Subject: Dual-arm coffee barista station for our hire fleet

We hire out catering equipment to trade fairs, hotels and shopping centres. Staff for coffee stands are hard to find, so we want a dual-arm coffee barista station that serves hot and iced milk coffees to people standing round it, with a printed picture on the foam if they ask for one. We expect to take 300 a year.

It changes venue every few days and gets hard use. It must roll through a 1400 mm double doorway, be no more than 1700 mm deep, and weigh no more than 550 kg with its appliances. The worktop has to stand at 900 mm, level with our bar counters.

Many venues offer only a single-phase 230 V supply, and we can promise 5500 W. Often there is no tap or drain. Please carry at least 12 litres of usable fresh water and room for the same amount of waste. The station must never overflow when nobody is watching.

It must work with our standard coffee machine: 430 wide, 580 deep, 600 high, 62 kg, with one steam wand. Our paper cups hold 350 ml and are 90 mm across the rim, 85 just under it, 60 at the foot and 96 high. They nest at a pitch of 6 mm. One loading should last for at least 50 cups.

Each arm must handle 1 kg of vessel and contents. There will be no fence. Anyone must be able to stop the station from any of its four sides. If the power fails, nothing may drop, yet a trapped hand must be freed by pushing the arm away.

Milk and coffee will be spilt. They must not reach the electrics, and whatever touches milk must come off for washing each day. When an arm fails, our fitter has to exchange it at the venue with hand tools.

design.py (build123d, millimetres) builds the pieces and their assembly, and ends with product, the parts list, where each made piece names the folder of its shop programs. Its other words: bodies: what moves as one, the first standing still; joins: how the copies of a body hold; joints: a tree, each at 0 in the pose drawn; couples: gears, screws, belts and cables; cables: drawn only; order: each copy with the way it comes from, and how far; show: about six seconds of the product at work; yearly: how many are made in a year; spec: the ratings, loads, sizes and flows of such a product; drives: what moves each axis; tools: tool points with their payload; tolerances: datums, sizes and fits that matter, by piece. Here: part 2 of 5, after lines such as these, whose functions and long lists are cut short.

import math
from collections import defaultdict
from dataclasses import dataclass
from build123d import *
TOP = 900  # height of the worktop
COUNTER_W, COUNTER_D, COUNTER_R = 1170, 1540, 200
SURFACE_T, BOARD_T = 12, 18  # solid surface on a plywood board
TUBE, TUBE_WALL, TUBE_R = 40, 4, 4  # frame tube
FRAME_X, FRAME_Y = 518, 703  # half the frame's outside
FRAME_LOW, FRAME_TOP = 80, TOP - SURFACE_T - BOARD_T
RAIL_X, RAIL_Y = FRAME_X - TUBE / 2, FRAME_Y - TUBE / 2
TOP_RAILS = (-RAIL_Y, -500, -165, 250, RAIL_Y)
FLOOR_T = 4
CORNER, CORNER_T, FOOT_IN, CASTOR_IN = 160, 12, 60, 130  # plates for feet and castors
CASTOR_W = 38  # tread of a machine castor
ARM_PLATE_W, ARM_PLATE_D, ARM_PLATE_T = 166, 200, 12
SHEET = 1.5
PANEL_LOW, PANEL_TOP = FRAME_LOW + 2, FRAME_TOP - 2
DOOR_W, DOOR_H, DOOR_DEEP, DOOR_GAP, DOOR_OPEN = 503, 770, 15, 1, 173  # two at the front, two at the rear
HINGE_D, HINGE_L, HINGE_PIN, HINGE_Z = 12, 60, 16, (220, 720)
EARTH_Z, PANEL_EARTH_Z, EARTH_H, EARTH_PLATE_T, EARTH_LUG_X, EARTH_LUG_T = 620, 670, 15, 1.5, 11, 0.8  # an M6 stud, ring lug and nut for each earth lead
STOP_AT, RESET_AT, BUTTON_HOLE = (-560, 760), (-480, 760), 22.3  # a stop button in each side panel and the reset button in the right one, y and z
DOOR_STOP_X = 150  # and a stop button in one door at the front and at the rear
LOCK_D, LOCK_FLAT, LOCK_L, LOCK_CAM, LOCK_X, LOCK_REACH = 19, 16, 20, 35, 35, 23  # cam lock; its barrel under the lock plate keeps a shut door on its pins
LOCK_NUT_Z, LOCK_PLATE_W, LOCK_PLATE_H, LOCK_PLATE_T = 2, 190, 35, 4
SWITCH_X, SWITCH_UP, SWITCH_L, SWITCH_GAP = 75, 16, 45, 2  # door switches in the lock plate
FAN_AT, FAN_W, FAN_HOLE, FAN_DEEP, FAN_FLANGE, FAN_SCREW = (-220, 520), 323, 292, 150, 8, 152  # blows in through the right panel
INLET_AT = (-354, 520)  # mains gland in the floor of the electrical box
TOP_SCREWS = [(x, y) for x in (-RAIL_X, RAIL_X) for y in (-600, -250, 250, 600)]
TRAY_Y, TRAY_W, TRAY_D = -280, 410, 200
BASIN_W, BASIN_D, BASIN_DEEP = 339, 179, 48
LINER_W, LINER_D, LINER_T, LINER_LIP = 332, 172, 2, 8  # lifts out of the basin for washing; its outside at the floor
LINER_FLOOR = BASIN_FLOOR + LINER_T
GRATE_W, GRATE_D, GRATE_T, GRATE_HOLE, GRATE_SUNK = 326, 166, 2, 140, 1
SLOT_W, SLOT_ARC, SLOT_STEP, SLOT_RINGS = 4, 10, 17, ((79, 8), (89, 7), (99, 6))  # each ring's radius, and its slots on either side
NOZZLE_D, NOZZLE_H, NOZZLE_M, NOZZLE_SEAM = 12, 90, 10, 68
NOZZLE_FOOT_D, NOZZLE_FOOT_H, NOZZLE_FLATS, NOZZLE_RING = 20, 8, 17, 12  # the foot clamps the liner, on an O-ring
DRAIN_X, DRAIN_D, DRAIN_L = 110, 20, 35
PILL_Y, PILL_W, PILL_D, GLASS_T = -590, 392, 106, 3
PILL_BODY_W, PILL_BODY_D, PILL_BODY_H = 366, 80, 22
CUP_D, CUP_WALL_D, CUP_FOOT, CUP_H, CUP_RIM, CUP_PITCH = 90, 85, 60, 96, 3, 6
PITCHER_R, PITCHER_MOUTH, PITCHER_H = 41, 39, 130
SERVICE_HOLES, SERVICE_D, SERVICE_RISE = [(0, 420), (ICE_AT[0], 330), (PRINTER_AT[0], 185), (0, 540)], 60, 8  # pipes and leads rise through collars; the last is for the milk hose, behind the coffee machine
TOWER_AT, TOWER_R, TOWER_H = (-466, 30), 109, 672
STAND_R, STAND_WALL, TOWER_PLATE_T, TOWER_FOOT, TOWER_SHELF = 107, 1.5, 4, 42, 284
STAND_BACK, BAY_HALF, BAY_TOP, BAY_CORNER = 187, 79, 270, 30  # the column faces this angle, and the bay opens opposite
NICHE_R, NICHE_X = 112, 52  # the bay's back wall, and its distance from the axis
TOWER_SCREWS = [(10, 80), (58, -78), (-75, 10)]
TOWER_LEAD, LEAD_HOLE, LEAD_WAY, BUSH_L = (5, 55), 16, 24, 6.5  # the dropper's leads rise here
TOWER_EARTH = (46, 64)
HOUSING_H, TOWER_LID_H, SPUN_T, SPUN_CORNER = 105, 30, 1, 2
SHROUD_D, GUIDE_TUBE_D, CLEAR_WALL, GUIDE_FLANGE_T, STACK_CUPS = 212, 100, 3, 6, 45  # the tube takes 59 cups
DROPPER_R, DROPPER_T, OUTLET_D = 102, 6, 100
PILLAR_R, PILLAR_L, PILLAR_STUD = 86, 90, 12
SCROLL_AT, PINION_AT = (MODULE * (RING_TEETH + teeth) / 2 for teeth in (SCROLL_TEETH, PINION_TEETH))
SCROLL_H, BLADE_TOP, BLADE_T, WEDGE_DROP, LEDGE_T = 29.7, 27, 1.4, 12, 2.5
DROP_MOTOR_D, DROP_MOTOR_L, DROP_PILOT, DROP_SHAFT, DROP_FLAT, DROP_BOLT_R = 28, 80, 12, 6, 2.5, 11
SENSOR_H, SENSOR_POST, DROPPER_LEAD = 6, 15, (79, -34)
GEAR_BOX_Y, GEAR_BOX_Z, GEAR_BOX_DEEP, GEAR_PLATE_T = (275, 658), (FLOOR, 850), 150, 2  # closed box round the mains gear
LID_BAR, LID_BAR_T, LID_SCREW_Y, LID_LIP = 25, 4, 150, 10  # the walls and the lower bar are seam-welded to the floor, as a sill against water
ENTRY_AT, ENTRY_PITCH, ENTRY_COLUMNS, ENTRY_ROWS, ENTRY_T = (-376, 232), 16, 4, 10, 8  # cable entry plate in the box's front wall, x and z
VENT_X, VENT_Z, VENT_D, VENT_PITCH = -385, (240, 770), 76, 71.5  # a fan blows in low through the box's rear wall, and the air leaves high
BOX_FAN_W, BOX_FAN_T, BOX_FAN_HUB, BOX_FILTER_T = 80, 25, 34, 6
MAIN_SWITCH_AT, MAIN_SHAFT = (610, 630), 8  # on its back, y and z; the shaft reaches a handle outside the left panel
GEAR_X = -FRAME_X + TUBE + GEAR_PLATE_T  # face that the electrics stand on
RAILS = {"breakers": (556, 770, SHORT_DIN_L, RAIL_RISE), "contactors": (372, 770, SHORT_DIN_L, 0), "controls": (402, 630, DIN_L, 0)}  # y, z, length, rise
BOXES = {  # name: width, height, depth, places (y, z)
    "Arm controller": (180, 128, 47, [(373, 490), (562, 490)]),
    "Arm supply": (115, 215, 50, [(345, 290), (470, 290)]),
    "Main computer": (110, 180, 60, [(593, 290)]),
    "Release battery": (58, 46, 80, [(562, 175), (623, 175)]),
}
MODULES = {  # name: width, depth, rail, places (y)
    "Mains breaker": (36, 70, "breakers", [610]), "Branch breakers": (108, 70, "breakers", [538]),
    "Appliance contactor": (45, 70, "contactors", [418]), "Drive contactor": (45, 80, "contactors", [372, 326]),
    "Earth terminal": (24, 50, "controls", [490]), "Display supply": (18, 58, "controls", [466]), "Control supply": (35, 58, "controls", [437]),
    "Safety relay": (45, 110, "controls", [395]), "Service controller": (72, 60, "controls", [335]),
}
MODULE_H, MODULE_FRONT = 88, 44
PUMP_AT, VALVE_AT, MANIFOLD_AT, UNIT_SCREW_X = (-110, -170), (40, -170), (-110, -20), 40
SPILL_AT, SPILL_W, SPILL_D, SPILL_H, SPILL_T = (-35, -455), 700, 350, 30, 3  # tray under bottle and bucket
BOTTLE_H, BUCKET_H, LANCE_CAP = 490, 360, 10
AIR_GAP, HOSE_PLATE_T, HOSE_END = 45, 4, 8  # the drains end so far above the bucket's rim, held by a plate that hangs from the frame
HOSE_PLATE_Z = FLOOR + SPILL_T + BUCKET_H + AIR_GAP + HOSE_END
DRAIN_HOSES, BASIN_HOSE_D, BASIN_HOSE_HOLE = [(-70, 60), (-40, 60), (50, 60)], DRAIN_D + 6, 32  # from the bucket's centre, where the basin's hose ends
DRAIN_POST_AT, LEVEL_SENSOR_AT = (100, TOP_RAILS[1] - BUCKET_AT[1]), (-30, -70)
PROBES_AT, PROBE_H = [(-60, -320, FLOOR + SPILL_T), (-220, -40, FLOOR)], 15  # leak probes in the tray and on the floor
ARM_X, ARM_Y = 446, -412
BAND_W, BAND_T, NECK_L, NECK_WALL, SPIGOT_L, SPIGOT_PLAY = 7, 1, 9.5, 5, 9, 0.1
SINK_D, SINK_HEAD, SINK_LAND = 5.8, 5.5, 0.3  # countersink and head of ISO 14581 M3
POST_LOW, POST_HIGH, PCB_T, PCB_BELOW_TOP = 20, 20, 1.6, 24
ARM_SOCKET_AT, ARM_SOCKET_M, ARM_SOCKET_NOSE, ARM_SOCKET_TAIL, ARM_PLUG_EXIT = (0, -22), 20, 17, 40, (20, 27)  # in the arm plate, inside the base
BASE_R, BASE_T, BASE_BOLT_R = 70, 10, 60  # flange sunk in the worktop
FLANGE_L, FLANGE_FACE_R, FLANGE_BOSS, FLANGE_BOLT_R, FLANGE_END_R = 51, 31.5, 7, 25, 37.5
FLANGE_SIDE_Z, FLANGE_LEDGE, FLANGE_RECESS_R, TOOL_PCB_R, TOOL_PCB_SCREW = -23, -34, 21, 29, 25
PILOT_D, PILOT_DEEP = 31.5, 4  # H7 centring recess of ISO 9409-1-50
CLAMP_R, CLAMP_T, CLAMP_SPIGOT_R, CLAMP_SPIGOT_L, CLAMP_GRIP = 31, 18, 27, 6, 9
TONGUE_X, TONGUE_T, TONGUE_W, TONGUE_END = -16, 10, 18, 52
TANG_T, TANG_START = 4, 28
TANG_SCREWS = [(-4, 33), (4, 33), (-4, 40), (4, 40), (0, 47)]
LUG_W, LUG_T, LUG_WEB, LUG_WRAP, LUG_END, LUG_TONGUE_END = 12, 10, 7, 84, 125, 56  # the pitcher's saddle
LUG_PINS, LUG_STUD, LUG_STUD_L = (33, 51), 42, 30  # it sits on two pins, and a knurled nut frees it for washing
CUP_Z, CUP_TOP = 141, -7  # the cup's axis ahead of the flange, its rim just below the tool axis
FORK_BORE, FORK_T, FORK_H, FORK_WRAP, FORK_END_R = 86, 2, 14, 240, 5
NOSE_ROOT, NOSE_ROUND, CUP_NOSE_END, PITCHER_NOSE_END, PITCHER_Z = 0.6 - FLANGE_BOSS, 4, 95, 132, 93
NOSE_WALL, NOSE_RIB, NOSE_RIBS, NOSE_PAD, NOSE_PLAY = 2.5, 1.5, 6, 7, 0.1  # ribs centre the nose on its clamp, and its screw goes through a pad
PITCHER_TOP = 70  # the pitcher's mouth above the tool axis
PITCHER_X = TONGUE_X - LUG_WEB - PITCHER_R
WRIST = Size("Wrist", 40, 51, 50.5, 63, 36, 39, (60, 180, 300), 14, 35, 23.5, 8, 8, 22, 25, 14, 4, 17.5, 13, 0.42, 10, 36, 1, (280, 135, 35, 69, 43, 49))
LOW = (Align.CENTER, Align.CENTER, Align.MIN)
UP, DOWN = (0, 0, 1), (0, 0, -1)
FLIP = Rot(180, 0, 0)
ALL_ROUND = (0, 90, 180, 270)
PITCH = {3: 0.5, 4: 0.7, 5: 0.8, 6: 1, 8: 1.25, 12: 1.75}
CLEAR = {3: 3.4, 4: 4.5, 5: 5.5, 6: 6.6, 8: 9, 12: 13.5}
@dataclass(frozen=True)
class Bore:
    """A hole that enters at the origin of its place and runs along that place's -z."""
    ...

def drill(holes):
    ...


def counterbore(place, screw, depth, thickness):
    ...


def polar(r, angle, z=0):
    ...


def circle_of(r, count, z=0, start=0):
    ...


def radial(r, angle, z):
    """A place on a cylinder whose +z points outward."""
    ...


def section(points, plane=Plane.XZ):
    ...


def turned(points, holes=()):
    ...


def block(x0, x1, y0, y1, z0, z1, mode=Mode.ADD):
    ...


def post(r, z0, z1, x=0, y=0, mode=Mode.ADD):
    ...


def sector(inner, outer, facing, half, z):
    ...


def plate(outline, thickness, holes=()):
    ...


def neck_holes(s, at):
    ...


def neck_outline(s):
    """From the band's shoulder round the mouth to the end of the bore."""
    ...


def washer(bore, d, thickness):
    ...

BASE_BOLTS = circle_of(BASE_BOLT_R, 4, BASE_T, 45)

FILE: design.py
FLANGE_OUTLINE = [(0, PILOT_DEEP - FLANGE_L), (PILOT_D / 2, PILOT_DEEP - FLANGE_L), (PILOT_D / 2, -FLANGE_L, 0.5), (FLANGE_FACE_R, -FLANGE_L, 0.5), (FLANGE_FACE_R, FLANGE_BOSS - FLANGE_L), (FLANGE_END_R, FLANGE_BOSS - FLANGE_L, 0.3),
                  (WRIST.neck, FLANGE_SIDE_Z - 7), (WRIST.neck, -BAND_W, 0.3), *neck_outline(WRIST), (32, -NECK_L), (32, FLANGE_LEDGE), (FLANGE_RECESS_R, FLANGE_LEDGE), (FLANGE_RECESS_R, FLANGE_LEDGE - 4), (0, FLANGE_LEDGE - 4)]
TOOL = Pos(0, 0, -FLANGE_L) * FLIP  # on the flange's face: z ahead, x up
TOOL_BOLTS = circle_of(FLANGE_BOLT_R, 4, 0, 45)
TOOL_PCB_SCREWS = circle_of(TOOL_PCB_SCREW, 2, 0, 90)
BUTTON, SOCKET = radial(WRIST.neck, 0, FLANGE_SIDE_Z), radial(WRIST.neck, 180, FLANGE_SIDE_Z)
FLANGE_HOLES = ([Bore(TOOL * p, 4, 11.5, 9) for p in TOOL_BOLTS] + [Bore(TOOL * Pos(FLANGE_BOLT_R, 0, 0), 4, 7, ream=True)]
                + [Bore(Pos(0, 0, FLANGE_LEDGE) * p, 3, 10, 8) for p in TOOL_PCB_SCREWS] + [Bore(p, 8, 13, 11, pitch=1) for p in (BUTTON, SOCKET)] + neck_holes(WRIST, Pos()))


def make_tool_flange():
    return turned(FLANGE_OUTLINE, FLANGE_HOLES)


def make_tool_board():
    with BuildSketch() as outline:
        Circle(TOOL_PCB_R)
        with Locations(*TOOL_PCB_SCREWS):
            Circle(1.6, mode=Mode.SUBTRACT)
    return plate(outline.sketch, PCB_T)


def make_release_button():
    return turned([(0, -12), (4, -12), (4, 0), (5, 0), (5, 1, 0.4), (3.2, 1), (3.2, 1.5), (0, 1.5)])


def make_arm_socket():
    """It is screwed into the arm plate from below"""
    nose, thread = ARM_SOCKET_NOSE / 2, ARM_SOCKET_M / 2
    return turned([(0, -ARM_SOCKET_TAIL), (9, -ARM_SOCKET_TAIL, 2), (9, -17), (13, -17, 1), (13, -ARM_PLATE_T), (thread, -ARM_PLATE_T), (thread, 0), (nose, 0), (nose, 12, 0.5), (0, 12)])


def make_arm_plug():
    """Angled, with its coupling nut and cable clamp"""
    reach, height = ARM_PLUG_EXIT
    with BuildPart() as piece:
        revolve(section([(ARM_SOCKET_NOSE / 2, 2, 0.5), (10.5, 2, 0.5), (10.5, 18, 0.5), (9, 18), (9, height + 8, 2), (0, height + 8), (0, 12), (ARM_SOCKET_NOSE / 2, 12)]), Axis.Z)
        with Locations(Pos(0, 0, height) * Rot(0, 90, 0)):
            Cylinder(5.5, reach, align=LOW)
    return piece.part


def make_tool_socket():
    """M8 socket with its dust cap."""
    return turned([(0, -12), (4, -12), (4, 0), (6.5, 0), (6.5, 8, 1), (0, 8)])


# ---------------------------------------------------------------- tools: z ahead of the flange, x up
CLAMP_FACE = CLAMP_T + CLAMP_SPIGOT_L
CLAMP_PILOT = PILOT_DEEP - 0.5
CLAMP_OUTLINE = [(0, -CLAMP_PILOT), (PILOT_D / 2 - 0.015, -CLAMP_PILOT, 0.5), (PILOT_D / 2 - 0.015, 0), (CLAMP_R, 0, 0.5), (CLAMP_R, CLAMP_T, 0.3), (CLAMP_SPIGOT_R, CLAMP_T), (CLAMP_SPIGOT_R, CLAMP_FACE), (0, CLAMP_FACE)]
TANG_PLACE = Pos(TONGUE_X - TANG_T, 0, 0) * Location(Plane((0, 0, 0), (0, 1, 0), (1, 0, 0)))  # a flat piece under the tongue, its y ahead
TANG_SEATS = [TANG_PLACE * Pos(x, y, 0) * FLIP for x, y in TANG_SCREWS]
NOSE_SCREW_R, NOSE_SCREW_Z = 35.5, 14
LUG_PLACE = Pos(0, LUG_W / 2, 0) * Rot(90, 0, 0)  # a flat piece on edge under the tongue, its y ahead


def lug_seat(z, out=0):
    return Pos(TONGUE_X - out, 0, z) * Rot(0, -90, 0)


def clamp_holes(pin_angle):
    return ([h for p in TOOL_BOLTS for h in counterbore(Pos(0, 0, CLAMP_FACE) * p, 4, CLAMP_FACE - CLAMP_GRIP, CLAMP_FACE)]
            + [Bore(polar(FLANGE_BOLT_R, pin_angle) * FLIP, 4.1, 7), Bore(radial(CLAMP_R, 180, NOSE_SCREW_Z), 3, 10, 8)])


CLAMP_HOLES = clamp_holes(0) + [Bore(p * Pos(0, 0, -TANG_T), 3, TONGUE_T + 3, TONGUE_T + 1) for p in TANG_SEATS]
PITCHER_CLAMP_HOLES = clamp_holes(270) + [Bore(lug_seat(z), 4, 7, ream=True) for z in LUG_PINS] + [Bore(lug_seat(LUG_STUD), 5, TONGUE_T + 4, TONGUE_T + 2)]
LUG_HOLES = [Bore(LUG_PLACE.inverse() * lug_seat(z, LUG_T), d, LUG_T + 3) for z, d in zip((*LUG_PINS, LUG_STUD), (4.1, 4.3, CLEAR[5]))]


def tool_clamp(end, holes):
    with BuildPart() as piece:
        revolve(section(CLAMP_OUTLINE), Axis.Z)
        block(TONGUE_X, TONGUE_X + TONGUE_T, -TONGUE_W / 2, TONGUE_W / 2, CLAMP_FACE, end)
        drill(holes)
    return piece.part


def make_tool_clamp():
    return tool_clamp(TONGUE_END, CLAMP_HOLES)


def make_pitcher_clamp():
    return tool_clamp(LUG_TONGUE_END, PITCHER_CLAMP_HOLES)


def nose_body(rows, wall=0):
    """The skin, or with a wall the room in it. rows: z, lowest x, highest x, half width."""
    with BuildPart() as body:
        for z, low, high, half in rows:
            with BuildSketch(Plane.XY.offset(z)):
                with Locations(((low + high) / 2, 0)):
                    Ellipse((high - low) / 2 - wall, half - wall)
        loft()
        if wall:
            split(bisect_by=Plane.XY.offset(rows[-1][0] - wall), keep=Keep.BOTTOM)
        fillet(body.faces().sort_by(Axis.Z)[-1].edges(), NOSE_ROUND - wall)
    return body.part


NOSE_START = (NOSE_ROOT, -FLANGE_END_R, FLANGE_END_R, FLANGE_END_R)
CUP_NOSE = [NOSE_START, (18, -35, 34, 34.5), (42, -32, 25, 28.5), (68, -29.5, 11.5, 20.5), (CUP_NOSE_END, -28, -4, 13)]
PITCHER_NOSE = [NOSE_START, (22, -34.5, 35, 34.5), (51, -29.5, 32, 30.5), (80, -23.5, 28, 25), (108, -19, 21, 17.5), (PITCHER_NOSE_END, -14, 4, 7)]
NOSE_HOLE = Bore(radial(NOSE_SCREW_R, 180, NOSE_SCREW_Z), CLEAR[3], 6, sink=SINK_D + 2 * SINK_LAND)


def drafted(plane, x, y, length, draft=1, corner=0):
    """A block on the spans x and y that grows wider along the plane's normal."""
    grow = length * math.tan(math.radians(draft))
    with BuildPart() as piece:
        for z, g in ((0, 0), (length, grow)):
            with BuildSketch(plane.offset(z)) as sketch:
                with Locations((middle(x), middle(y))):
                    Rectangle(extent(x) + 2 * g, extent(y) + 2 * g)
                if corner:
                    fillet(sketch.vertices(), corner + g)
        loft(ruled=True)
    return piece.part


def nose_room(rows):
    seat, lean = CLAMP_R + NOSE_PLAY, CLAMP_T * math.tan(math.radians(1))
    with BuildPart() as room:
        add(nose_body(rows, NOSE_WALL))
        for k in range(NOSE_RIBS):
            width, start = (NOSE_RIB, 1) if k else (NOSE_PAD, NOSE_SCREW_Z - NOSE_PAD / 2)
            rib = drafted(Plane.XY.offset(start), (seat + lean, FLANGE_END_R), (lean - width / 2, width / 2 - lean), TONGUE_END)
            add(Rot(0, 0, 180 + k * 360 / NOSE_RIBS) * rib, mode=Mode.SUBTRACT)
    return room.part


def cup_nose_room():
    """The tang leaves through a slot in the tip."""
    half = TONGUE_W / 2 + 0.2
    with BuildPart() as room:
        add(nose_room(CUP_NOSE))
        add(drafted(Plane((0, 0, CUP_NOSE_END), (1, 0, 0), DOWN), (TONGUE_X - TANG_T - 0.2, TONGUE_X + 0.2), (-half, half), 20))
    return room.part


def cup_nose_window():
    """For the driver"""
    return drafted(Plane(TANG_PLACE * Pos(0, TANG_SCREWS[2][1], -2) * FLIP), (-7.5, 7.5), (-10.5, 10.5), 45, 3, 3)


def make_cup_nose():
    """A shell that runs on flush from the flange, and hides the clamp."""
    with BuildPart() as piece:
        add(nose_body(CUP_NOSE))
        add([cup_nose_room(), cup_nose_window()], mode=Mode.SUBTRACT)
        drill([NOSE_HOLE])
    return piece.part


def lug_channel(wall):
    half = LUG_W / 2 + 0.3 + wall
    return drafted(Plane.XY.offset(TANG_START - 0.5 - wall), (-2 * FLANGE_END_R, TONGUE_X + 0.3 + wall), (-half, half), PITCHER_NOSE_END)


def pitcher_nose_skin():
    with BuildPart() as skin:
        add(nose_body(PITCHER_NOSE))
        add(lug_channel(0), mode=Mode.SUBTRACT)
    return skin.part


def pitcher_nose_room():
    with BuildPart() as room:
        add(nose_room(PITCHER_NOSE))
        add(lug_channel(NOSE_WALL), mode=Mode.SUBTRACT)
        add(drafted(Plane((0, 0, LUG_TONGUE_END + 0.3), (1, 0, 0), DOWN), (TONGUE_X - NOSE_PLAY, 0), (-LUG_W, LUG_W), LUG_TONGUE_END - CLAMP_T))
        add(lug_channel(0), mode=Mode.SUBTRACT)
    return room.part


def make_pitcher_nose():
    """The tongue closes the only window in its channel, so that no milk gets in; with the pitcher off, the channel lies open to a cloth"""
    with BuildPart() as piece:
        add(pitcher_nose_skin())
        add(pitcher_nose_room(), mode=Mode.SUBTRACT)
        drill([NOSE_HOLE])
    return piece.part


def make_fork_tang():
    end = CUP_Z - FORK_BORE / 2
    with BuildSketch() as outline:
        with Locations((0, (TANG_START + end) / 2)):
            Rectangle(TONGUE_W, end - TANG_START)
        with Locations(*TANG_SCREWS):
            Circle(CLEAR[3] / 2, mode=Mode.SUBTRACT)
        with Locations((0, CUP_Z)):
            Circle(FORK_BORE / 2 + FORK_T, mode=Mode.SUBTRACT)
    return plate(outline.sketch, TANG_T)


def lug_outline():
    """A saddle that lies on the pitcher's wall all over and is seal-welded all round; its ends stand square to the wall."""
    with BuildSketch() as outline:
        with Locations((PITCHER_X, PITCHER_Z)):
            add(sector(PITCHER_R / 2, 2 * PITCHER_R, 0, LUG_WRAP / 2, 0))
        with Locations((TONGUE_X, TANG_START)):
            Rectangle(LUG_T, PITCHER_Z - TANG_START, align=(Align.MAX, Align.MIN))
            Rectangle(PITCHER_R, LUG_END - TANG_START, align=(Align.MAX, Align.MIN), mode=Mode.INTERSECT)
        with Locations((PITCHER_X, PITCHER_Z)):
            Circle(PITCHER_R, mode=Mode.SUBTRACT)
    return outline.sketch


def make_pitcher_lug():
    return plate(lug_outline(), LUG_W, LUG_HOLES)


def make_pitcher_stud():
    return turned([(0, -LUG_STUD_L), (2.5, -LUG_STUD_L, 0.6), (2.5, 0), (0, 0)])


def make_pitcher_nut():
    return turned([(2.5, 0), (5, 0), (5, 6.5), (10, 6.5), (10, 11.5), (2.5, 11.5)])


def make_cup_fork():
    """A band, open towards +x. The cup drops into it and hangs by its rim; once the cup stands, the band sinks to its narrow foot and draws back."""
    with BuildPart() as piece:
        extrude(sector(FORK_BORE / 2, FORK_BORE / 2 + FORK_T, 180, FORK_WRAP / 2, -FORK_H / 2), FORK_H)
        fillet(piece.edges().sort_by(SortBy.LENGTH)[:4], FORK_END_R)
    return piece.part


def cup_outline(count=1):
    """In a stack each cup stands on the floor of the next."""
    wall, foot = CUP_WALL_D / 2, CUP_FOOT / 2
    tops = [CUP_H + k * CUP_PITCH for k in range(count)]
    rims = [p for z in tops for p in ((wall, z - CUP_RIM), (CUP_D / 2, z - CUP_RIM, 0.8), (CUP_D / 2, z, 0.8), (wall, z))]
    return [(0, CUP_PITCH - 0.6), (foot - 0.6, CUP_PITCH - 0.6), (foot - 1.2, 0), (foot, 0), *rims[:-1], (wall - 0.3, tops[-1]), (foot + 0.45, CUP_PITCH), (0, CUP_PITCH)]


def make_cup():
    return turned(cup_outline())


def make_cup_stack():
    return turned(cup_outline(STACK_CUPS))


def pitcher_body(wall):
    """Straight, a little narrower at the mouth, with a spout towards -x."""
    with BuildPart() as body:
        r = PITCHER_R - wall
        revolve(section([(0, wall), (r, wall, 1.5), (r, PITCHER_H - PITCHER_TOP + LUG_W), (PITCHER_MOUTH - wall, PITCHER_H + wall), (0, PITCHER_H + wall)]), Axis.Z)
        with BuildPart():
            for z, reach, half in ((60, PITCHER_R - 4, 5), (PITCHER_H + wall, PITCHER_MOUTH + 12, 27)):
                add(section([(-reach + 1.5 * wall, -1.5), (-26, -half + 1.5 * wall), (-26, half - 1.5 * wall), (-reach + 1.5 * wall, 1.5)], Plane.XY.offset(z)))
            loft()
    return body.part


def make_pitcher():
    with BuildPart() as piece:
        add(pitcher_body(0))
        add(pitcher_body(0.8), mode=Mode.SUBTRACT)
    return piece.part


def make_dowel():
    return turned([(0, 0), (2, 0, 0.4), (2, 10, 0.4), (0, 10)])


# ---------------------------------------------------------------- frame and cabinet
LEG_L, LONG_L, CROSS_L = FRAME_TOP - FRAME_LOW, 2 * (FRAME_Y - TUBE), 2 * (FRAME_X - TUBE)
BEARER_L = TOP_RAILS[2] - TOP_RAILS[1] - TUBE
ARM_PLATE_AT = (FRAME_X - ARM_PLATE_W / 2, ARM_Y)
PANEL_SCREW_Y = (-200, 200)
SIDE_SCREWS = [(y, z) for y in (-RAIL_Y, RAIL_Y) for z in (150, 475, 800)] + [(y, z) for y in PANEL_SCREW_Y for z in (FRAME_LOW + TUBE / 2, FRAME_TOP - TUBE / 2)]
DOOR_MID = PANEL_LOW + DOOR_H / 2
MAGNET_X, MAGNET_Z = 40, FRAME_TOP - TUBE + 10
LOCK_EDGE = FRAME_TOP - TUBE - LOCK_PLATE_H
DRAIN_POST_L = FRAME_TOP - TUBE - HOSE_PLATE_Z - HOSE_PLATE_T


def frame_tube(length, holes=()):
    with BuildPart() as piece:
        with BuildSketch():
            RectangleRounded(TUBE, TUBE, TUBE_R)
            Rectangle(TUBE - 2 * TUBE_WALL, TUBE - 2 * TUBE_WALL, mode=Mode.SUBTRACT)
        extrude(amount=length / 2, both=True)
        drill(holes)
    return piece.part


def wall_thread(d, angle, along, across=0):
    return Bore(radial(TUBE / 2, angle, along) * Pos(0, across, 0), d, TUBE_WALL + 4, TUBE_WALL + 2)


LEG_MID = FRAME_LOW + LEG_L / 2
LEG_HOLES = [wall_thread(4, 0, z - LEG_MID) for y, z in SIDE_SCREWS[:3]]
LOW_RAIL_HOLES = [wall_thread(4, 0, y) for y in PANEL_SCREW_Y]
TOP_RAIL_HOLES = [Bore(radial(TUBE / 2, 270, -y), CLEAR[5], TUBE + 2, sink=10) for x, y in TOP_SCREWS[:4]] + LOW_RAIL_HOLES
DOOR_RAIL_HOLES = [wall_thread(4, 270, x, FRAME_TOP - TUBE / 2 - MAGNET_Z) for x in (-MAGNET_X, MAGNET_X)]


def make_leg():
    return frame_tube(LEG_L, LEG_HOLES)


def make_top_side_rail():
    return frame_tube(LONG_L, TOP_RAIL_HOLES)


def make_low_side_rail():
    return frame_tube(LONG_L, LOW_RAIL_HOLES)


def make_cross_rail():
    return frame_tube(CROSS_L)


def make_door_rail():
    return frame_tube(CROSS_L, DOOR_RAIL_HOLES)


def make_drain_post():
    return frame_tube(DRAIN_POST_L)


def make_arm_bearer():
    return frame_tube(BEARER_L)


def through_threads(d, thickness, points):
    return [Bore(Pos(x, y, thickness), d, thickness + 4 * PITCH[d] + 1, thickness + 2 * PITCH[d]) for x, y in points]


def shifted(at, points):
    return [(at[0] + x, at[1] + y) for x, y in points]


def middle(span):
    return sum(span) / 2


def extent(span):
    return span[1] - span[0]


CORNER_SEATS = [(k - CORNER / 2, k - CORNER / 2) for k in (FOOT_IN, CASTOR_IN)]
CORNER_HOLES = through_threads(12, CORNER_T, CORNER_SEATS[1:])
ARM_ON_PLATE = (ARM_X - ARM_PLATE_AT[0], 0)
ARM_PLATE_HOLES = (through_threads(8, ARM_PLATE_T, shifted(ARM_ON_PLATE, [(p.position.X, p.position.Y) for p in BASE_BOLTS]))
                   + [Bore(Pos(*ARM_ON_PLATE, ARM_PLATE_T) * Pos(*ARM_SOCKET_AT), ARM_SOCKET_M, ARM_PLATE_T + 9, ARM_PLATE_T + 3, pitch=1.5)])
UNIT_SCREWS = [(-UNIT_SCREW_X, 0), (UNIT_SCREW_X, 0)]
FLOOR_SCREWS = {"pump": shifted(PUMP_AT, UNIT_SCREWS), "valve": shifted(VALVE_AT, UNIT_SCREWS), "manifold": shifted(MANIFOLD_AT, UNIT_SCREWS)}
FLOOR_HOLES = through_threads(4, FLOOR_T, [p for points in FLOOR_SCREWS.values() for p in points])


def corner_outline():
    with BuildSketch() as outline:
        RectangleRounded(CORNER, CORNER, 5)
        with Locations(CORNER_SEATS[0]):
            Circle(CLEAR[12] / 2, mode=Mode.SUBTRACT)
    return outline.sketch


def make_corner_plate():
    return plate(corner_outline(), CORNER_T, CORNER_HOLES)


def arm_plate_outline():
    with BuildSketch() as outline:
        RectangleRounded(ARM_PLATE_W, ARM_PLATE_D, 8)
    return outline.sketch


def make_arm_plate():
    return plate(arm_plate_outline(), ARM_PLATE_T, ARM_PLATE_HOLES)


def floor_outline():
    with BuildSketch() as outline:
        Rectangle(2 * FRAME_X - 12, 2 * FRAME_Y - 12)
        with GridLocations(2 * RAIL_X, 2 * RAIL_Y, 2, 2):
            Rectangle(TUBE + 2, TUBE + 2, mode=Mode.SUBTRACT)
        with Locations(INLET_AT):
            Circle(25.3 / 2, mode=Mode.SUBTRACT)  # M25 cable gland
    return outline.sketch


def make_floor_plate():
    return plate(floor_outline(), FLOOR_T, FLOOR_HOLES)


GEAR_SCREWS = [(y, z + k * (h / 2 - 15)) for w, h, d, places in BOXES.values() for y, z in places for k in (-1, 1)]
DIN_SCREWS = {rail: [(y + k * (length / 2 - 10), z) for k in (-1, 1)] for rail, (y, z, length, rise) in RAILS.items()}


def folded(width, depth, lip, sides, cuts=None, t=SHEET, lip_cuts=()):
    """A sheet on z = 0 with lips turned up on the sides named (0, 90, 180, 270 degrees), at a radius of its thickness; the corners are relieved.
    A lip's cuts are a sketch whose x is the height."""
    bend, half = 2 * t, {a: (width, depth)[a % 180 > 0] / 2 for a in ALL_ROUND}
    reach = {a: half[a] - (bend if a in sides else 0) for a in half}
    with BuildPart() as piece:
        block(-reach[180], reach[0], -reach[270], reach[90], 0, t)
        for a in sides:
            left, right = (reach[b % 360] - (1 if b % 360 in sides else 0) for b in (a + 90, a + 270))
            with BuildSketch(Plane(Rot(0, 0, a) * Pos(reach[a], left, bend) * Rot(90, 0, 0))):
                Circle(bend)
                Circle(t, mode=Mode.SUBTRACT)
                Rectangle(bend, bend, align=(Align.MIN, Align.MAX), mode=Mode.INTERSECT)
                with Locations((t, 0)):
                    Rectangle(t, lip - bend, align=(Align.MIN, Align.MIN))
            extrude(amount=left + right)
        if cuts:
            extrude(cuts, t, mode=Mode.SUBTRACT)
        for a, sketch in lip_cuts:
            extrude(polar(half[a], a) * Rot(0, -90, 0) * sketch, t, mode=Mode.SUBTRACT)
    return piece.part


def round_holes(d, points):
    with BuildSketch() as holes:
        with Locations(*points):
            Circle(d / 2)
    return holes.sketch


GEAR_BOX_AT, GEAR_BOX_W, GEAR_BOX_H = (middle(GEAR_BOX_Y), middle(GEAR_BOX_Z)), extent(GEAR_BOX_Y), extent(GEAR_BOX_Z)
GEAR_BACK = GEAR_X - GEAR_PLATE_T
LID_W, LID_H = GEAR_BOX_W + 4 * SHEET, GEAR_BOX_H - 2
LID_SCREWS = [(y, k * (GEAR_BOX_H - LID_BAR) / 2) for y in (-LID_SCREW_Y, LID_SCREW_Y) for k in (-1, 1)]
LID_BAR_HOLES = through_threads(4, LID_BAR_T, [(-LID_SCREW_Y, 0), (LID_SCREW_Y, 0)])
ENTRY_W, ENTRY_H = ENTRY_COLUMNS * ENTRY_PITCH, ENTRY_ROWS * ENTRY_PITCH
ENTRY_SCREWS = [(i * (ENTRY_W / 2 - 6), k * (ENTRY_H / 2 + 9)) for i in (-1, 1) for k in (-1, 1)]
VENT_SCREWS = [(i * VENT_PITCH / 2, k * VENT_PITCH / 2) for i in (-1, 1) for k in (-1, 1)]


def gear_plate_cuts():
    from_centre = lambda points: shifted([-v for v in GEAR_BOX_AT], points)
    return round_holes(CLEAR[4], from_centre(sum(DIN_SCREWS.values(), GEAR_SCREWS))) + round_holes(BUTTON_HOLE, from_centre([MAIN_SWITCH_AT]))


def gear_wall_cuts():
    with BuildSketch() as front:
        with Locations((ENTRY_AT[0] - GEAR_BACK, GEAR_BOX_AT[1] - ENTRY_AT[1])):
            RectangleRounded(ENTRY_W, ENTRY_H, 3)
            with Locations(*ENTRY_SCREWS):
                Circle(CLEAR[4] / 2)
    with BuildSketch() as rear:
        with Locations(*[(VENT_X - GEAR_BACK, z - GEAR_BOX_AT[1]) for z in VENT_Z]):
            Circle(VENT_D / 2)
            with Locations(*VENT_SCREWS):
                Circle(CLEAR[4] / 2)
    return [(180, front.sketch), (0, rear.sketch)]


def make_electrical_panel():
    """The back and two walls of the electrical box."""
    return folded(GEAR_BOX_W, GEAR_BOX_H, GEAR_BOX_DEEP, (0, 180), gear_plate_cuts(), GEAR_PLATE_T, gear_wall_cuts())


def make_box_roof():
    """It overhangs the lid."""
    with BuildSketch() as outline:
        RectangleRounded(GEAR_BOX_DEEP + 8, LID_W, 1, align=(Align.MIN, Align.CENTER))
    return plate(outline.sketch, GEAR_PLATE_T)


def lid_bar_outline():
    with BuildSketch() as outline:
        Rectangle(GEAR_BOX_W - 2 * GEAR_PLATE_T, LID_BAR)
    return outline.sketch


def make_lid_bar():
    return plate(lid_bar_outline(), LID_BAR_T, LID_BAR_HOLES)


def lid_cuts():
    """Its y points down. The breakers' fronts fill the slot."""
    ends = [y + k * width / 2 for width, depth, rail, (y, *_) in MODULES.values() if rail == "breakers" for k in (-1, 1)]
    span = min(ends), max(ends)
    with BuildSketch() as cuts:
        add(round_holes(CLEAR[5], LID_SCREWS))
        with Locations((middle(span) - GEAR_BOX_AT[0], GEAR_BOX_AT[1] - RAILS["breakers"][1])):
            RectangleRounded(extent(span) + 3, MODULE_FRONT + 3, 1)
    return cuts.sketch


def make_box_lid():
    return folded(LID_W, LID_H, LID_LIP, (0, 180), lid_cuts())


def make_cable_entry_plate():
    """Each cable pierces a membrane of its own."""
    with BuildSketch() as outline:
        RectangleRounded(ENTRY_W + 12, ENTRY_H + 32, 6)
    return plate(outline.sketch, ENTRY_T, [Bore(Pos(x, y, ENTRY_T), d, ENTRY_T) for x, y, d in PORTS + [(*p, CLEAR[4]) for p in ENTRY_SCREWS]])


def make_box_fan():
    with BuildPart() as piece:
        with BuildSketch():
            RectangleRounded(BOX_FAN_W, BOX_FAN_W, 4)
            Circle(VENT_D / 2, mode=Mode.SUBTRACT)
        extrude(amount=BOX_FAN_T)
        with PolarLocations(0, 2, angular_range=180):
            Box(BOX_FAN_W, 4, 3, align=LOW)
        post(BOX_FAN_HUB / 2, 0, BOX_FAN_T - 2)
        drill([Bore(Pos(x, y, BOX_FAN_T), CLEAR[4], BOX_FAN_T) for x, y in VENT_SCREWS])
    return piece.part


def make_box_filter():
    with BuildSketch() as outline:
        RectangleRounded(BOX_FAN_W + 4, BOX_FAN_W + 4, 4)
        with GridLocations(0, 7, 1, 9):
            Rectangle(VENT_D, 5.5, mode=Mode.SUBTRACT)
    return plate(outline.sketch, BOX_FILTER_T, [Bore(Pos(x, y, BOX_FILTER_T), CLEAR[4], BOX_FILTER_T) for x, y in VENT_SCREWS])


PANEL_H, PANEL_MID = PANEL_TOP - PANEL_LOW, (PANEL_TOP + PANEL_LOW) / 2

FAN_SCREWS = [(x, y) for x in (-FAN_SCREW, FAN_SCREW) for y in (-FAN_SCREW, FAN_SCREW)]


def panel_outline(vent_y, buttons, fan=False):
    """x along the panel, y the height."""
    with BuildSketch() as outline:
        with Locations((0, PANEL_MID)):
            RectangleRounded(2 * FRAME_Y - 6, PANEL_H, 3)
        with Locations(*SIDE_SCREWS):
            Circle(2.8, mode=Mode.SUBTRACT)
        with Locations((vent_y, 220), (vent_y, 720)):
            with GridLocations(0, 16, 1, 6):
                SlotOverall(220, 7, mode=Mode.SUBTRACT)
        with Locations(*buttons):
            Circle(BUTTON_HOLE / 2, mode=Mode.SUBTRACT)
        if fan:
            with Locations(FAN_AT):
                RectangleRounded(FAN_HOLE, FAN_HOLE, 3, mode=Mode.SUBTRACT)
            add(round_holes(CLEAR[4], shifted(FAN_AT, FAN_SCREWS)), mode=Mode.SUBTRACT)
    return outline.sketch


def make_left_panel():
    return plate(panel_outline(-400, [STOP_AT, MAIN_SWITCH_AT]), SHEET)


def make_right_panel():
    return plate(panel_outline(300, [STOP_AT, RESET_AT], fan=True), SHEET)


def lock_hole(at, turn):
    with BuildSketch() as hole:
        with Locations(at):
            Circle(LOCK_D / 2 + 0.1)
            Rectangle(2 * LOCK_D, LOCK_FLAT + 0.2, rotation=turn, mode=Mode.INTERSECT)
    return hole.sketch


DOOR_X = FRAME_X - 1 - HINGE_D - DOOR_W / 2


def door_cuts(stop):
    """The door with the stop button is the other hand: its y points down."""
    up = -1 if stop else 1
    with BuildSketch() as cuts:
        with Locations((DOOR_W / 2 - 45, 0)):
            SlotOverall(130, 26, rotation=90)  # finger pull
        with Locations((30, -290 * up), (30, 210 * up)):
            with GridLocations(0, 16, 1, 6):
                SlotOverall(220, 7)  # vents
        add(lock_hole((DOOR_X - LOCK_X, up * (LOCK_EDGE - LOCK_REACH - DOOR_MID)), 90))
        if stop:
            with Locations((DOOR_X - DOOR_STOP_X, up * (STOP_AT[1] - DOOR_MID))):
                Circle(BUTTON_HOLE / 2)
    return cuts.sketch


def make_door():
    return folded(DOOR_W, DOOR_H, DOOR_DEEP, ALL_ROUND, door_cuts(False))


def make_stop_door():
    return folded(DOOR_W, DOOR_H, DOOR_DEEP, ALL_ROUND, door_cuts(True))


LOCK_PLATE_HOLES = [Bore(Pos(x, SWITCH_UP, LOCK_PLATE_T), 12, LOCK_PLATE_T + 6, LOCK_PLATE_T + 2, pitch=1) for x in (-SWITCH_X, SWITCH_X)]


def lock_plate_outline():
    with BuildSketch() as outline:
        RectangleRounded(LOCK_PLATE_W, LOCK_PLATE_H, 3, align=(Align.CENTER, Align.MIN))
    return outline.sketch


def make_lock_plate():
    return plate(lock_plate_outline(), LOCK_PLATE_T, LOCK_PLATE_HOLES)


def make_lock_barrel():
    with BuildPart() as piece:
        post(LOCK_D / 2, -LOCK_L, 0)
        Box(LOCK_D, LOCK_FLAT, 2 * LOCK_L, mode=Mode.INTERSECT)
        post(11.5, 0, 2.5)
        chamfer(piece.edges().group_by(Axis.Z)[-1], 1)
        post(6.55, -LOCK_L, 2.5, mode=Mode.SUBTRACT)
    return piece.part


def make_lock_plug():
    """With its cam, which points along +x when it is locked."""
    root = -LOCK_L - 0.2
    with BuildPart() as piece:
        post(6.5, root, 2.5)
        block(-1.15, 1.15, -3.9, 3.9, -14, 2.5, Mode.SUBTRACT)
        post(8, root - 2, root)
        block(0, LOCK_CAM, -8, 8, root - 2, root)
        fillet(piece.edges().filter_by(Axis.Z).group_by(Axis.X)[-1], 3)
        with BuildSketch(Plane.XY.offset(root - 2)):
            RegularPolygon(4, 6, major_radius=False)
        extrude(amount=-3.5)
    return piece.part


def make_lock_nut():
    with BuildPart() as piece:
        with BuildSketch(Plane.XY.offset(-LOCK_NUT_Z)):
            RegularPolygon(11, 6, major_radius=False)
            Circle(LOCK_D / 2 + 0.05, mode=Mode.SUBTRACT)
        extrude(amount=-3)
    return piece.part


def make_door_switch():
    return turned([(0, -SWITCH_L), (6, -SWITCH_L, 0.5), (6, 0, 0.5), (0, 0)])


def make_filter_fan():
    """Louvred flange outside, filter box and fan inside"""
    with BuildPart() as piece:
        with BuildSketch():
            RectangleRounded(FAN_W, FAN_W, 6)
        extrude(amount=FAN_FLANGE)
        with Locations((0, 0, FAN_FLANGE)):
            with GridLocations(0, 22, 1, 12):
                Box(FAN_HOLE - 20, 14, FAN_FLANGE, mode=Mode.SUBTRACT)
        with BuildSketch():
            RectangleRounded(FAN_HOLE - 2, FAN_HOLE - 2, 4)
        extrude(amount=-35)
        post(130, -FAN_DEEP, -35)
        drill([Bore(Pos(x, y, FAN_FLANGE), CLEAR[4], FAN_FLANGE) for x, y in FAN_SCREWS])
    return piece.part


def make_earth_stud():
    """Its plate and thread are masked when the frame or sheet is coated."""
    with BuildPart() as piece:
        block(-14, 14, -10, 10, 0, EARTH_PLATE_T)
        post(3, EARTH_PLATE_T, EARTH_PLATE_T + 12)
    return piece.part


def make_earth_lug():
    """A ring, and a barrel turned up beside it."""
    with BuildPart() as piece:
        post(6, 0, EARTH_LUG_T)
        block(0, EARTH_LUG_X, -2.5, 2.5, 0, EARTH_LUG_T)
        post(2.8, 0, EARTH_H - EARTH_PLATE_T, EARTH_LUG_X)
        post(3.2, 0, EARTH_LUG_T, mode=Mode.SUBTRACT)
    return piece.part


def make_earth_nut():
    with BuildPart() as piece:
        add(nut(6, 10, 6))
        add(washer(6, 14.2, 1.1))
    return piece.part


def hinge_half(outline, end):
    """A barrel with a rib towards +x, on which it is welded."""
    with BuildPart() as piece:
        revolve(section(outline), Axis.Z)
        block(4, HINGE_D / 2, -1.5, 1.5, 0, end)
    return piece.part


def make_hinge_pin_half():
    return hinge_half([(0, -HINGE_L / 2), (HINGE_D / 2 - 0.3, -HINGE_L / 2, 3), (HINGE_D / 2 - 0.3, 0), (3.5, 0), (3.5, HINGE_PIN, 1), (0, HINGE_PIN)], 4 - HINGE_L / 2)


def make_hinge_socket_half():
    return hinge_half([(3.6, 0), (HINGE_D / 2 - 0.3, 0), (HINGE_D / 2 - 0.3, HINGE_L / 2, 3), (0, HINGE_L / 2), (0, HINGE_PIN + 1), (3.6, HINGE_PIN + 1)], HINGE_L / 2 - 4)


def make_door_magnet():
    high = DOOR_GAP + DOOR_DEEP - SHEET
    return turned([(0, -8), (2, -8), (2, 0), (8, 0), (8, high, 0.5), (0, high)])


def make_levelling_foot():
    return turned([(0, 0), (30, 0), (30, 4.5), (12, 18), (9.5, 21), (9.5, 28), (6, 28), (6, 108, 1), (0, 108)])


def nut(d, flats, height):
    with BuildPart() as piece:
        with BuildSketch():
            RegularPolygon(flats / 2, 6, major_radius=False)
            Circle(d / 2, mode=Mode.SUBTRACT)
        extrude(amount=height)
    return piece.part


def make_large_washer():
    return washer(4.3, 12, 1)


def make_castor_fork():
    with BuildPart() as piece:
        post(6, 0, 15)
        post(22, -12, 0)
        block(-8, 32, -CASTOR_W / 2 - 4, CASTOR_W / 2 + 4, -50, -12)
        block(-9, 33, -CASTOR_W / 2 - 1, CASTOR_W / 2 + 1, -51, -15, Mode.SUBTRACT)
    return piece.part


def make_castor_wheel():
    with BuildPart() as piece:
        with Locations(Pos(22, 0, -42) * Rot(90, 0, 0)):
            Cylinder(25, CASTOR_W)
            Cylinder(6, CASTOR_W + 2)
    return piece.part


def make_stop_button():
    return turned([(0, -45), (11, -45), (11, 0), (14.75, 0), (14.75, 11), (9, 11), (9, 20), (20, 20), (20, 39, 6), (0, 39)])


def make_reset_button():
    return turned([(0, -45), (11, -45), (11, 0), (14.75, 0), (14.75, 11, 1), (11.5, 11), (11.5, 10), (0, 10)])


def make_main_switch():
    """Its collar passes the box's back, and its square shaft ends 8 deep in the handle."""
    with BuildPart() as piece:
        block(-35, 35, -30, 30, -65, 0)
        post(11, 0, 12)
        block(-MAIN_SHAFT / 2, MAIN_SHAFT / 2, -MAIN_SHAFT / 2, MAIN_SHAFT / 2, 12, GEAR_X + FRAME_X + SHEET - 6)
    return piece.part


def make_main_switch_handle():
    socket = MAIN_SHAFT / 2 + 0.3
    with BuildPart() as piece:
        post(30, 0, 14)
        block(-26, 26, -5, 5, 14, 30)
        post(11, -14, 0)
        block(-socket, socket, -socket, socket, -14, 0, Mode.SUBTRACT)
    return piece.part


def make_mains_gland():
    return turned([(7, -12), (12.5, -12), (12.5, 0), (16, 0), (16, 20), (11, 28), (7, 28)])


# ---------------------------------------------------------------- worktop
def worktop_outline(board):
    with BuildSketch() as outline:
        RectangleRounded(COUNTER_W, COUNTER_D, COUNTER_R)
        with Locations((0, TRAY_Y)):
            RectangleRounded(BASIN_W + 8, BASIN_D + 8, 7, mode=Mode.SUBTRACT)
        with Locations((0, PILL_Y)):
            SlotOverall(PILL_BODY_W + 2, PILL_BODY_D + 2, mode=Mode.SUBTRACT)
        with Locations(*SERVICE_HOLES):
            Circle(SERVICE_D / 2 + (0.6 if board else 0.15), mode=Mode.SUBTRACT)
        with Locations(*shifted(TOWER_AT, [TOWER_LEAD])):
            Circle(LEAD_HOLE / 2 + 3, mode=Mode.SUBTRACT)
        with Locations(*shifted(TOWER_AT, [TOWER_EARTH])):
            Circle(19, mode=Mode.SUBTRACT)
        for k in (-1, 1):
            with Locations((k * ARM_PLATE_AT[0], ARM_Y) if board else (k * ARM_X, ARM_Y)):
                if board:
                    RectangleRounded(ARM_PLATE_W + 10, ARM_PLATE_D + 10, 10, mode=Mode.SUBTRACT)
                else:
                    Circle(BASE_R + 3, mode=Mode.SUBTRACT)
    return outline.sketch


def tower_bolt_holes(thickness):
    return [Bore(Pos(x, y, thickness), 5, thickness + 0.85) for x, y in shifted(TOWER_AT, TOWER_SCREWS)]


BOARD_HOLES = tower_bolt_holes(BOARD_T) + [Bore(Pos(x, y, BOARD_T), 3.5, BOARD_T + 0.9) for x, y in TOP_SCREWS]


def make_worktop():
    with BuildPart() as piece:
        extrude(worktop_outline(False), SURFACE_T)
        with BuildSketch(Plane.XY.offset(SURFACE_T)):
            with Locations((0, PILL_Y)):
                SlotOverall(PILL_W + 0.6, PILL_D + 0.6)
        extrude(amount=-GLASS_T, mode=Mode.SUBTRACT)
        drill(tower_bolt_holes(SURFACE_T))
    return piece.part


def make_worktop_board():
    return plate(worktop_outline(True), BOARD_T, BOARD_HOLES)


def pipe(d, wall, low, high):
    with BuildPart() as piece:
        post(d / 2, low, high)
        post(d / 2 - wall, low, high, mode=Mode.SUBTRACT)
    return piece.part


def make_service_collar():
    """It keeps spills out of the cabinet."""
    return pipe(SERVICE_D, SHEET, FRAME_TOP - TOP, SERVICE_RISE)


def display_rim(z):
    with BuildSketch(Plane.XY.offset(z)) as rim:
        SlotOverall(PILL_W - 15, PILL_D - 15)
        SlotOverall(PILL_W - 23, PILL_D - 23, mode=Mode.SUBTRACT)
    return rim.sketch


def make_display():
    with BuildPart() as piece:
        with BuildSketch():
            SlotOverall(PILL_W, PILL_D)
        extrude(amount=-GLASS_T)
        with BuildSketch():
            SlotOverall(PILL_BODY_W, PILL_BODY_D)
        extrude(amount=-PILL_BODY_H)
        extrude(display_rim(0), -1, mode=Mode.SUBTRACT)
    return piece.part


def make_display_rim():
    return plate(display_rim(-1), 1.1)


# ---------------------------------------------------------------- rinser
def make_basin_rim():
    with BuildSketch() as outline:
        RectangleRounded(TRAY_W, TRAY_D, 2)
        RectangleRounded(BASIN_W - 2 * SHEET, BASIN_D - 2 * SHEET, 1, mode=Mode.SUBTRACT)
    return plate(outline.sketch, SHEET)


def basin_cuts():
    with BuildSketch() as cuts:
        Circle(NOZZLE_M / 2 + 0.15)
        with Locations((DRAIN_X, 0)):
            Circle(DRAIN_D / 2 - SHEET)
    return cuts.sketch


def make_basin():
    """Floor and long walls; an end plate is welded on each open end, all along its edge."""
    return folded(BASIN_W - 2 * SHEET, BASIN_D, BASIN_DEEP, (90, 270), basin_cuts())


def make_basin_end():
    with BuildSketch() as outline:
        Rectangle(BASIN_D, BASIN_DEEP, align=(Align.CENTER, Align.MIN))
        fillet(outline.vertices().group_by(Axis.Y)[0], 2 * SHEET)
    return plate(outline.sketch, SHEET)


def make_basin_liner():
    """Moulded. Its lip lies on the basin's rim, and its spout hangs in the drain."""
    x, y, low = LINER_W / 2, LINER_D / 2, -DRAIN_L - 1
    with BuildPart() as piece:
        add(drafted(Plane.XY, (-x, x), (-y, y), BASIN_DEEP + LINER_T, corner=4))
        with BuildSketch(Plane.XY.offset(BASIN_DEEP)):
            RectangleRounded(LINER_W + 2 * LINER_LIP, LINER_D + 2 * LINER_LIP, 4)
        extrude(amount=LINER_T)
        with Locations((DRAIN_X, 0, low)):
            Cone(7.6, 8, -low, align=LOW)
        add(drafted(Plane.XY.offset(LINER_T), (LINER_T - x, x - LINER_T), (LINER_T - y, y - LINER_T), BASIN_DEEP, corner=2), mode=Mode.SUBTRACT)
        with Locations((DRAIN_X, 0, low)):
            Cone(6.1, 6.5, LINER_T - low, align=LOW, mode=Mode.SUBTRACT)
        post(NOZZLE_M / 2 + 0.15, 0, LINER_T, mode=Mode.SUBTRACT)
    return piece.part


def grate_cuts():
    """Rings of curved slots round the opening; the rest is plain."""
    with BuildSketch() as cuts:
        Circle(GRATE_HOLE / 2)
        for r, count in SLOT_RINGS:
            slot = SlotArc(Edge.make_circle(r, start_angle=-SLOT_ARC / 2, end_angle=SLOT_ARC / 2), SLOT_W, mode=Mode.PRIVATE)
            with Locations(*[Rot(0, 0, side + SLOT_STEP * (k - (count - 1) / 2)) for side in (0, 180) for k in range(count)]):
                add(slot)
    return cuts.sketch


GRATE_LEG = TOP - LINER_FLOOR - GRATE_SUNK


def make_grate():
    return folded(GRATE_W, GRATE_D, GRATE_LEG, ALL_ROUND, grate_cuts(), GRATE_T)


NOZZLE_BORE, NOZZLE_BORE_TOP, NOZZLE_STEM = 6, 58, 12
NOZZLE_FOOT = [(NOZZLE_RING / 2 - 0.2, 0), (NOZZLE_RING / 2 - 0.2, 0.75), (NOZZLE_RING / 2 + 1.2, 0.75), (NOZZLE_RING / 2 + 1.2, 0),
               (NOZZLE_FOOT_D / 2, 0), (NOZZLE_FOOT_D / 2, NOZZLE_FOOT_H, 0.5), (NOZZLE_D / 2, NOZZLE_FOOT_H)]
NOZZLE_HOLES = [Bore(Pos(0, 0, NOZZLE_H), 3, NOZZLE_H - NOZZLE_BORE_TOP + 0.5)] + [Bore(radial(NOZZLE_D / 2, a, NOZZLE_H - 16), 1.5, 6) for a in ALL_ROUND]
NOZZLE_GROOVE = [(NOZZLE_D / 2, NOZZLE_SEAM - 1), (NOZZLE_D / 2 - 0.4, NOZZLE_SEAM - 1), (NOZZLE_D / 2 - 0.4, NOZZLE_SEAM), (NOZZLE_D / 2, NOZZLE_SEAM)]
NOZZLE_OUTLINE = [(NOZZLE_BORE / 2, -NOZZLE_STEM), (NOZZLE_M / 2, -NOZZLE_STEM, 0.7), (NOZZLE_M / 2, -2), (4.3, -2), (4.3, 0), *NOZZLE_FOOT, *NOZZLE_GROOVE, (NOZZLE_D / 2, NOZZLE_H - 6), (5, NOZZLE_H - 2.5), (2.8, NOZZLE_H),
                  (0, NOZZLE_H), (0, NOZZLE_BORE_TOP + 1.1), (NOZZLE_BORE / 2, NOZZLE_BORE_TOP)]


def make_rinse_nozzle():
    """Two flats on its foot give the fingers a hold."""
    with BuildPart() as piece:
        add(turned(NOZZLE_OUTLINE, NOZZLE_HOLES))
        for k in (-1, 1):
            block(k * NOZZLE_FLATS / 2, k * NOZZLE_FOOT_D, -NOZZLE_FOOT_D, NOZZLE_FOOT_D, 0, NOZZLE_FOOT_H, Mode.SUBTRACT)
    return piece.part


def make_hose_connector():
    with BuildPart() as piece:
        with BuildSketch():
            RegularPolygon(8.5, 6, major_radius=False)
        extrude(amount=-15)
        post(7, -28, -15)
        post(NOZZLE_M / 2, -NOZZLE_STEM, 0, mode=Mode.SUBTRACT)
        post(4, -28, 0, mode=Mode.SUBTRACT)
    return piece.part


def make_drain_spigot():
    return pipe(DRAIN_D, SHEET, -DRAIN_L, 0)


def floor_unit(width, depth, height):
    """A bought unit on a foot with two holes."""
    with BuildPart() as piece:
        block(-UNIT_SCREW_X - 8, UNIT_SCREW_X + 8, -15, 15, 0, 4)
        block(-width / 2, width / 2, -depth / 2, depth / 2, 4, height)
        fillet(piece.edges().filter_by(Axis.Y).group_by(Axis.Z)[-1], width / 2 - 4)
        drill([Bore(Pos(x, y, 4), CLEAR[4], 4) for x, y in UNIT_SCREWS])
    return piece.part


def make_water_bottle():
    return turned([(0, 0), (135, 0, 20), (135, 370), (28, 440), (28, BOTTLE_H), (25, BOTTLE_H), (25, 438), (133, 368), (133, 2, 19), (0, 2)])


def make_suction_lance():
    """A cap for the bottle's neck, and a tube with a float switch that opens 60 above the floor."""
    foot = 12 - BOTTLE_H
    return turned([(0, foot), (6, foot), (6, foot + 35), (18, foot + 35, 3), (18, foot + 60, 3), (6, foot + 60), (6, 0), (28.3, 0), (28.3, -15), (31, -15), (31, LANCE_CAP, 2), (0, LANCE_CAP)])


def make_waste_bucket():
    return turned([(0, 0), (130, 0), (160, BUCKET_H), (157.5, BUCKET_H), (127.7, 2.5), (0, 2.5)])


def make_spill_tray():
    with BuildPart() as piece:
        for wall, mode in ((0, Mode.ADD), (SPILL_T, Mode.SUBTRACT)):
            with BuildSketch(Plane.XY.offset(wall)):
                RectangleRounded(SPILL_W - 2 * wall, SPILL_D - 2 * wall, 20 - wall)
            extrude(amount=SPILL_H, mode=mode)
    return piece.part


def make_leak_probe():
    return turned([(0, 0), (20, 0, 1), (20, PROBE_H, 4), (0, PROBE_H)])


HOSE_PLATE_HOLES = [Bore(Pos(*LEVEL_SENSOR_AT, HOSE_PLATE_T), 12, HOSE_PLATE_T + 6, HOSE_PLATE_T + 2, pitch=1)]


def hose_plate_outline():
    with BuildSketch() as outline:
        with Locations((17, -7)):
            RectangleRounded(220, 180, 10)
        Circle(BASIN_HOSE_HOLE / 2, mode=Mode.SUBTRACT)
        with Locations(*DRAIN_HOSES):
            Circle(LEAD_HOLE / 2, mode=Mode.SUBTRACT)
    return outline.sketch


def make_hose_plate():
    return plate(hose_plate_outline(), HOSE_PLATE_T, HOSE_PLATE_HOLES)


# ---------------------------------------------------------------- cup tower
DISC_R = STAND_R - STAND_WALL - 0.1
STAND_HALF = 179.9  # the shell's seam lies at the back of the column
NICHE_CENTRE = NICHE_X - NICHE_R
NICHE_HALF = math.degrees(math.acos((DISC_R ** 2 - NICHE_CENTRE ** 2 - (NICHE_R + STAND_WALL) ** 2) / (2 * NICHE_CENTRE * (NICHE_R + STAND_WALL))))
BAY_CORNER_ANGLE = math.degrees(math.atan(BAY_CORNER / STAND_R))
SCROLLS, PILLARS = circle_of(SCROLL_AT, 4, 0, 45), circle_of(PILLAR_R, 3, 0, 60)
HOUSING_TOP = TOWER_SHELF + DROPPER_T + PILLAR_L + SPUN_T
SHROUD_H = TOWER_H - SPUN_T - HOUSING_TOP
GUIDE_TUBE_Z = (SCROLL_H + 2.3 - PILLAR_L - SPUN_T, SHROUD_H - 10)  # from the top of the housing
TOWER_PLATE_HOLES = through_threads(4, TOWER_PLATE_T, TOWER_SCREWS)
TOWER_SHELF_HOLES = through_threads(4, TOWER_PLATE_T, [tuple(p.position)[:2] for p in PILLARS])
HOUSING_HOLES = [Bore(p * Pos(0, 0, -SPUN_T) * FLIP, CLEAR[5], SPUN_T + 3) for p in PILLARS]


def rolled(radius, wall, facing, half, height):
    with BuildPart() as piece:
        extrude(sector(radius - wall, radius, facing, half, 0), height)
    return piece.part


def make_tower_stand():
    """One rolled shell for foot and column. The bay's window has round corners, and its edges stand square to the sheet."""
    height = BAY_TOP - TOWER_FOOT
    with BuildPart() as piece:
        add(rolled(STAND_R, STAND_WALL, 180, STAND_HALF, TOWER_SHELF))
        extrude(sector(STAND_R / 2, 2 * STAND_R, 180, BAY_HALF - BAY_CORNER_ANGLE, TOWER_FOOT), height, mode=Mode.SUBTRACT)
        for k in (-1, 1):
            for f in (0.8, 1.2):
                with BuildSketch(Plane(radial(f * STAND_R, 180 + k * (BAY_HALF - BAY_CORNER_ANGLE), TOWER_FOOT + height / 2))):
                    Rectangle(height - 2 * BAY_CORNER, 2 * f * BAY_CORNER)
                    with GridLocations(height - 2 * BAY_CORNER, 0, 2, 1):
                        Ellipse(BAY_CORNER, f * BAY_CORNER)
                    with Locations((0, -k * f * BAY_CORNER)):
                        Rectangle(height, 2 * f * BAY_CORNER)
            loft(ruled=True, mode=Mode.SUBTRACT)
    return piece.part


def make_tower_niche():
    """It closes the column, which hides the dropper's motor and leads."""
    return rolled(NICHE_R + STAND_WALL, STAND_WALL, 0, NICHE_HALF, TOWER_SHELF - TOWER_PLATE_T - TOWER_FOOT)


def disc(r, *holes):
    """holes: a diameter and its places."""
    with BuildSketch() as outline:
        Circle(r)
        for d, *points in holes:
            with Locations(*points):
                Circle(d / 2, mode=Mode.SUBTRACT)
    return outline.sketch


def tower_plate_outline():
    return disc(DISC_R, (LEAD_HOLE, TOWER_LEAD))


def tower_shelf_outline():
    return disc(DISC_R, (OUTLET_D, (0, 0)), (DROP_MOTOR_D + 2, (PINION_AT, 0)), (LEAD_WAY, DROPPER_LEAD), (8, *SCROLLS))


def make_tower_plate():
    return plate(tower_plate_outline(), TOWER_PLATE_T, TOWER_PLATE_HOLES)


def make_tower_floor():
    return plate(disc(DISC_R, (LEAD_WAY, (PINION_AT, 0), DROPPER_LEAD)), TOWER_PLATE_T)


def make_tower_shelf():
    return plate(tower_shelf_outline(), TOWER_PLATE_T, TOWER_SHELF_HOLES)


def rubber_bush(hole, bore):
    return turned([(bore / 2, -BUSH_L), (hole / 2 + 0.2, -BUSH_L, 0.5), (hole / 2 + 0.2, 0), (hole / 2 + 2, 0), (hole / 2 + 2, 1.5, 0.5), (bore / 2, 1.5)])


def spun_cup(height, hole=0, holes=()):
    """Mouth up, with the inside of its floor on z = 0."""
    with BuildPart() as piece:
        for wall, mode in ((0, Mode.ADD), (SPUN_T, Mode.SUBTRACT)):
            with BuildPart(mode=mode) as solid:
                post(TOWER_R - wall, wall - SPUN_T, height - SPUN_T)
                fillet(solid.edges().sort_by(Axis.Z)[0], SPUN_CORNER + SPUN_T - wall)
        if hole:
            post(hole / 2, -SPUN_T, 0, mode=Mode.SUBTRACT)
        drill(holes)
    return piece.part


def make_dropper_housing():
    return spun_cup(HOUSING_H, GUIDE_TUBE_D + 1, HOUSING_HOLES)


def make_tower_lid():
    return spun_cup(TOWER_LID_H)


def make_tower_shroud():
    return pipe(SHROUD_D, CLEAR_WALL, 0, SHROUD_H)


def make_guide_tube():
    return pipe(GUIDE_TUBE_D, CLEAR_WALL, *GUIDE_TUBE_Z)


def make_guide_flange():
    """It is cemented to the guide tube, and centres the shroud."""
    return plate(disc(SHROUD_D / 2 - CLEAR_WALL - 0.4, (GUIDE_TUBE_D + 0.2, (0, 0)), (CLEAR[5], *PILLARS)), GUIDE_FLANGE_T)
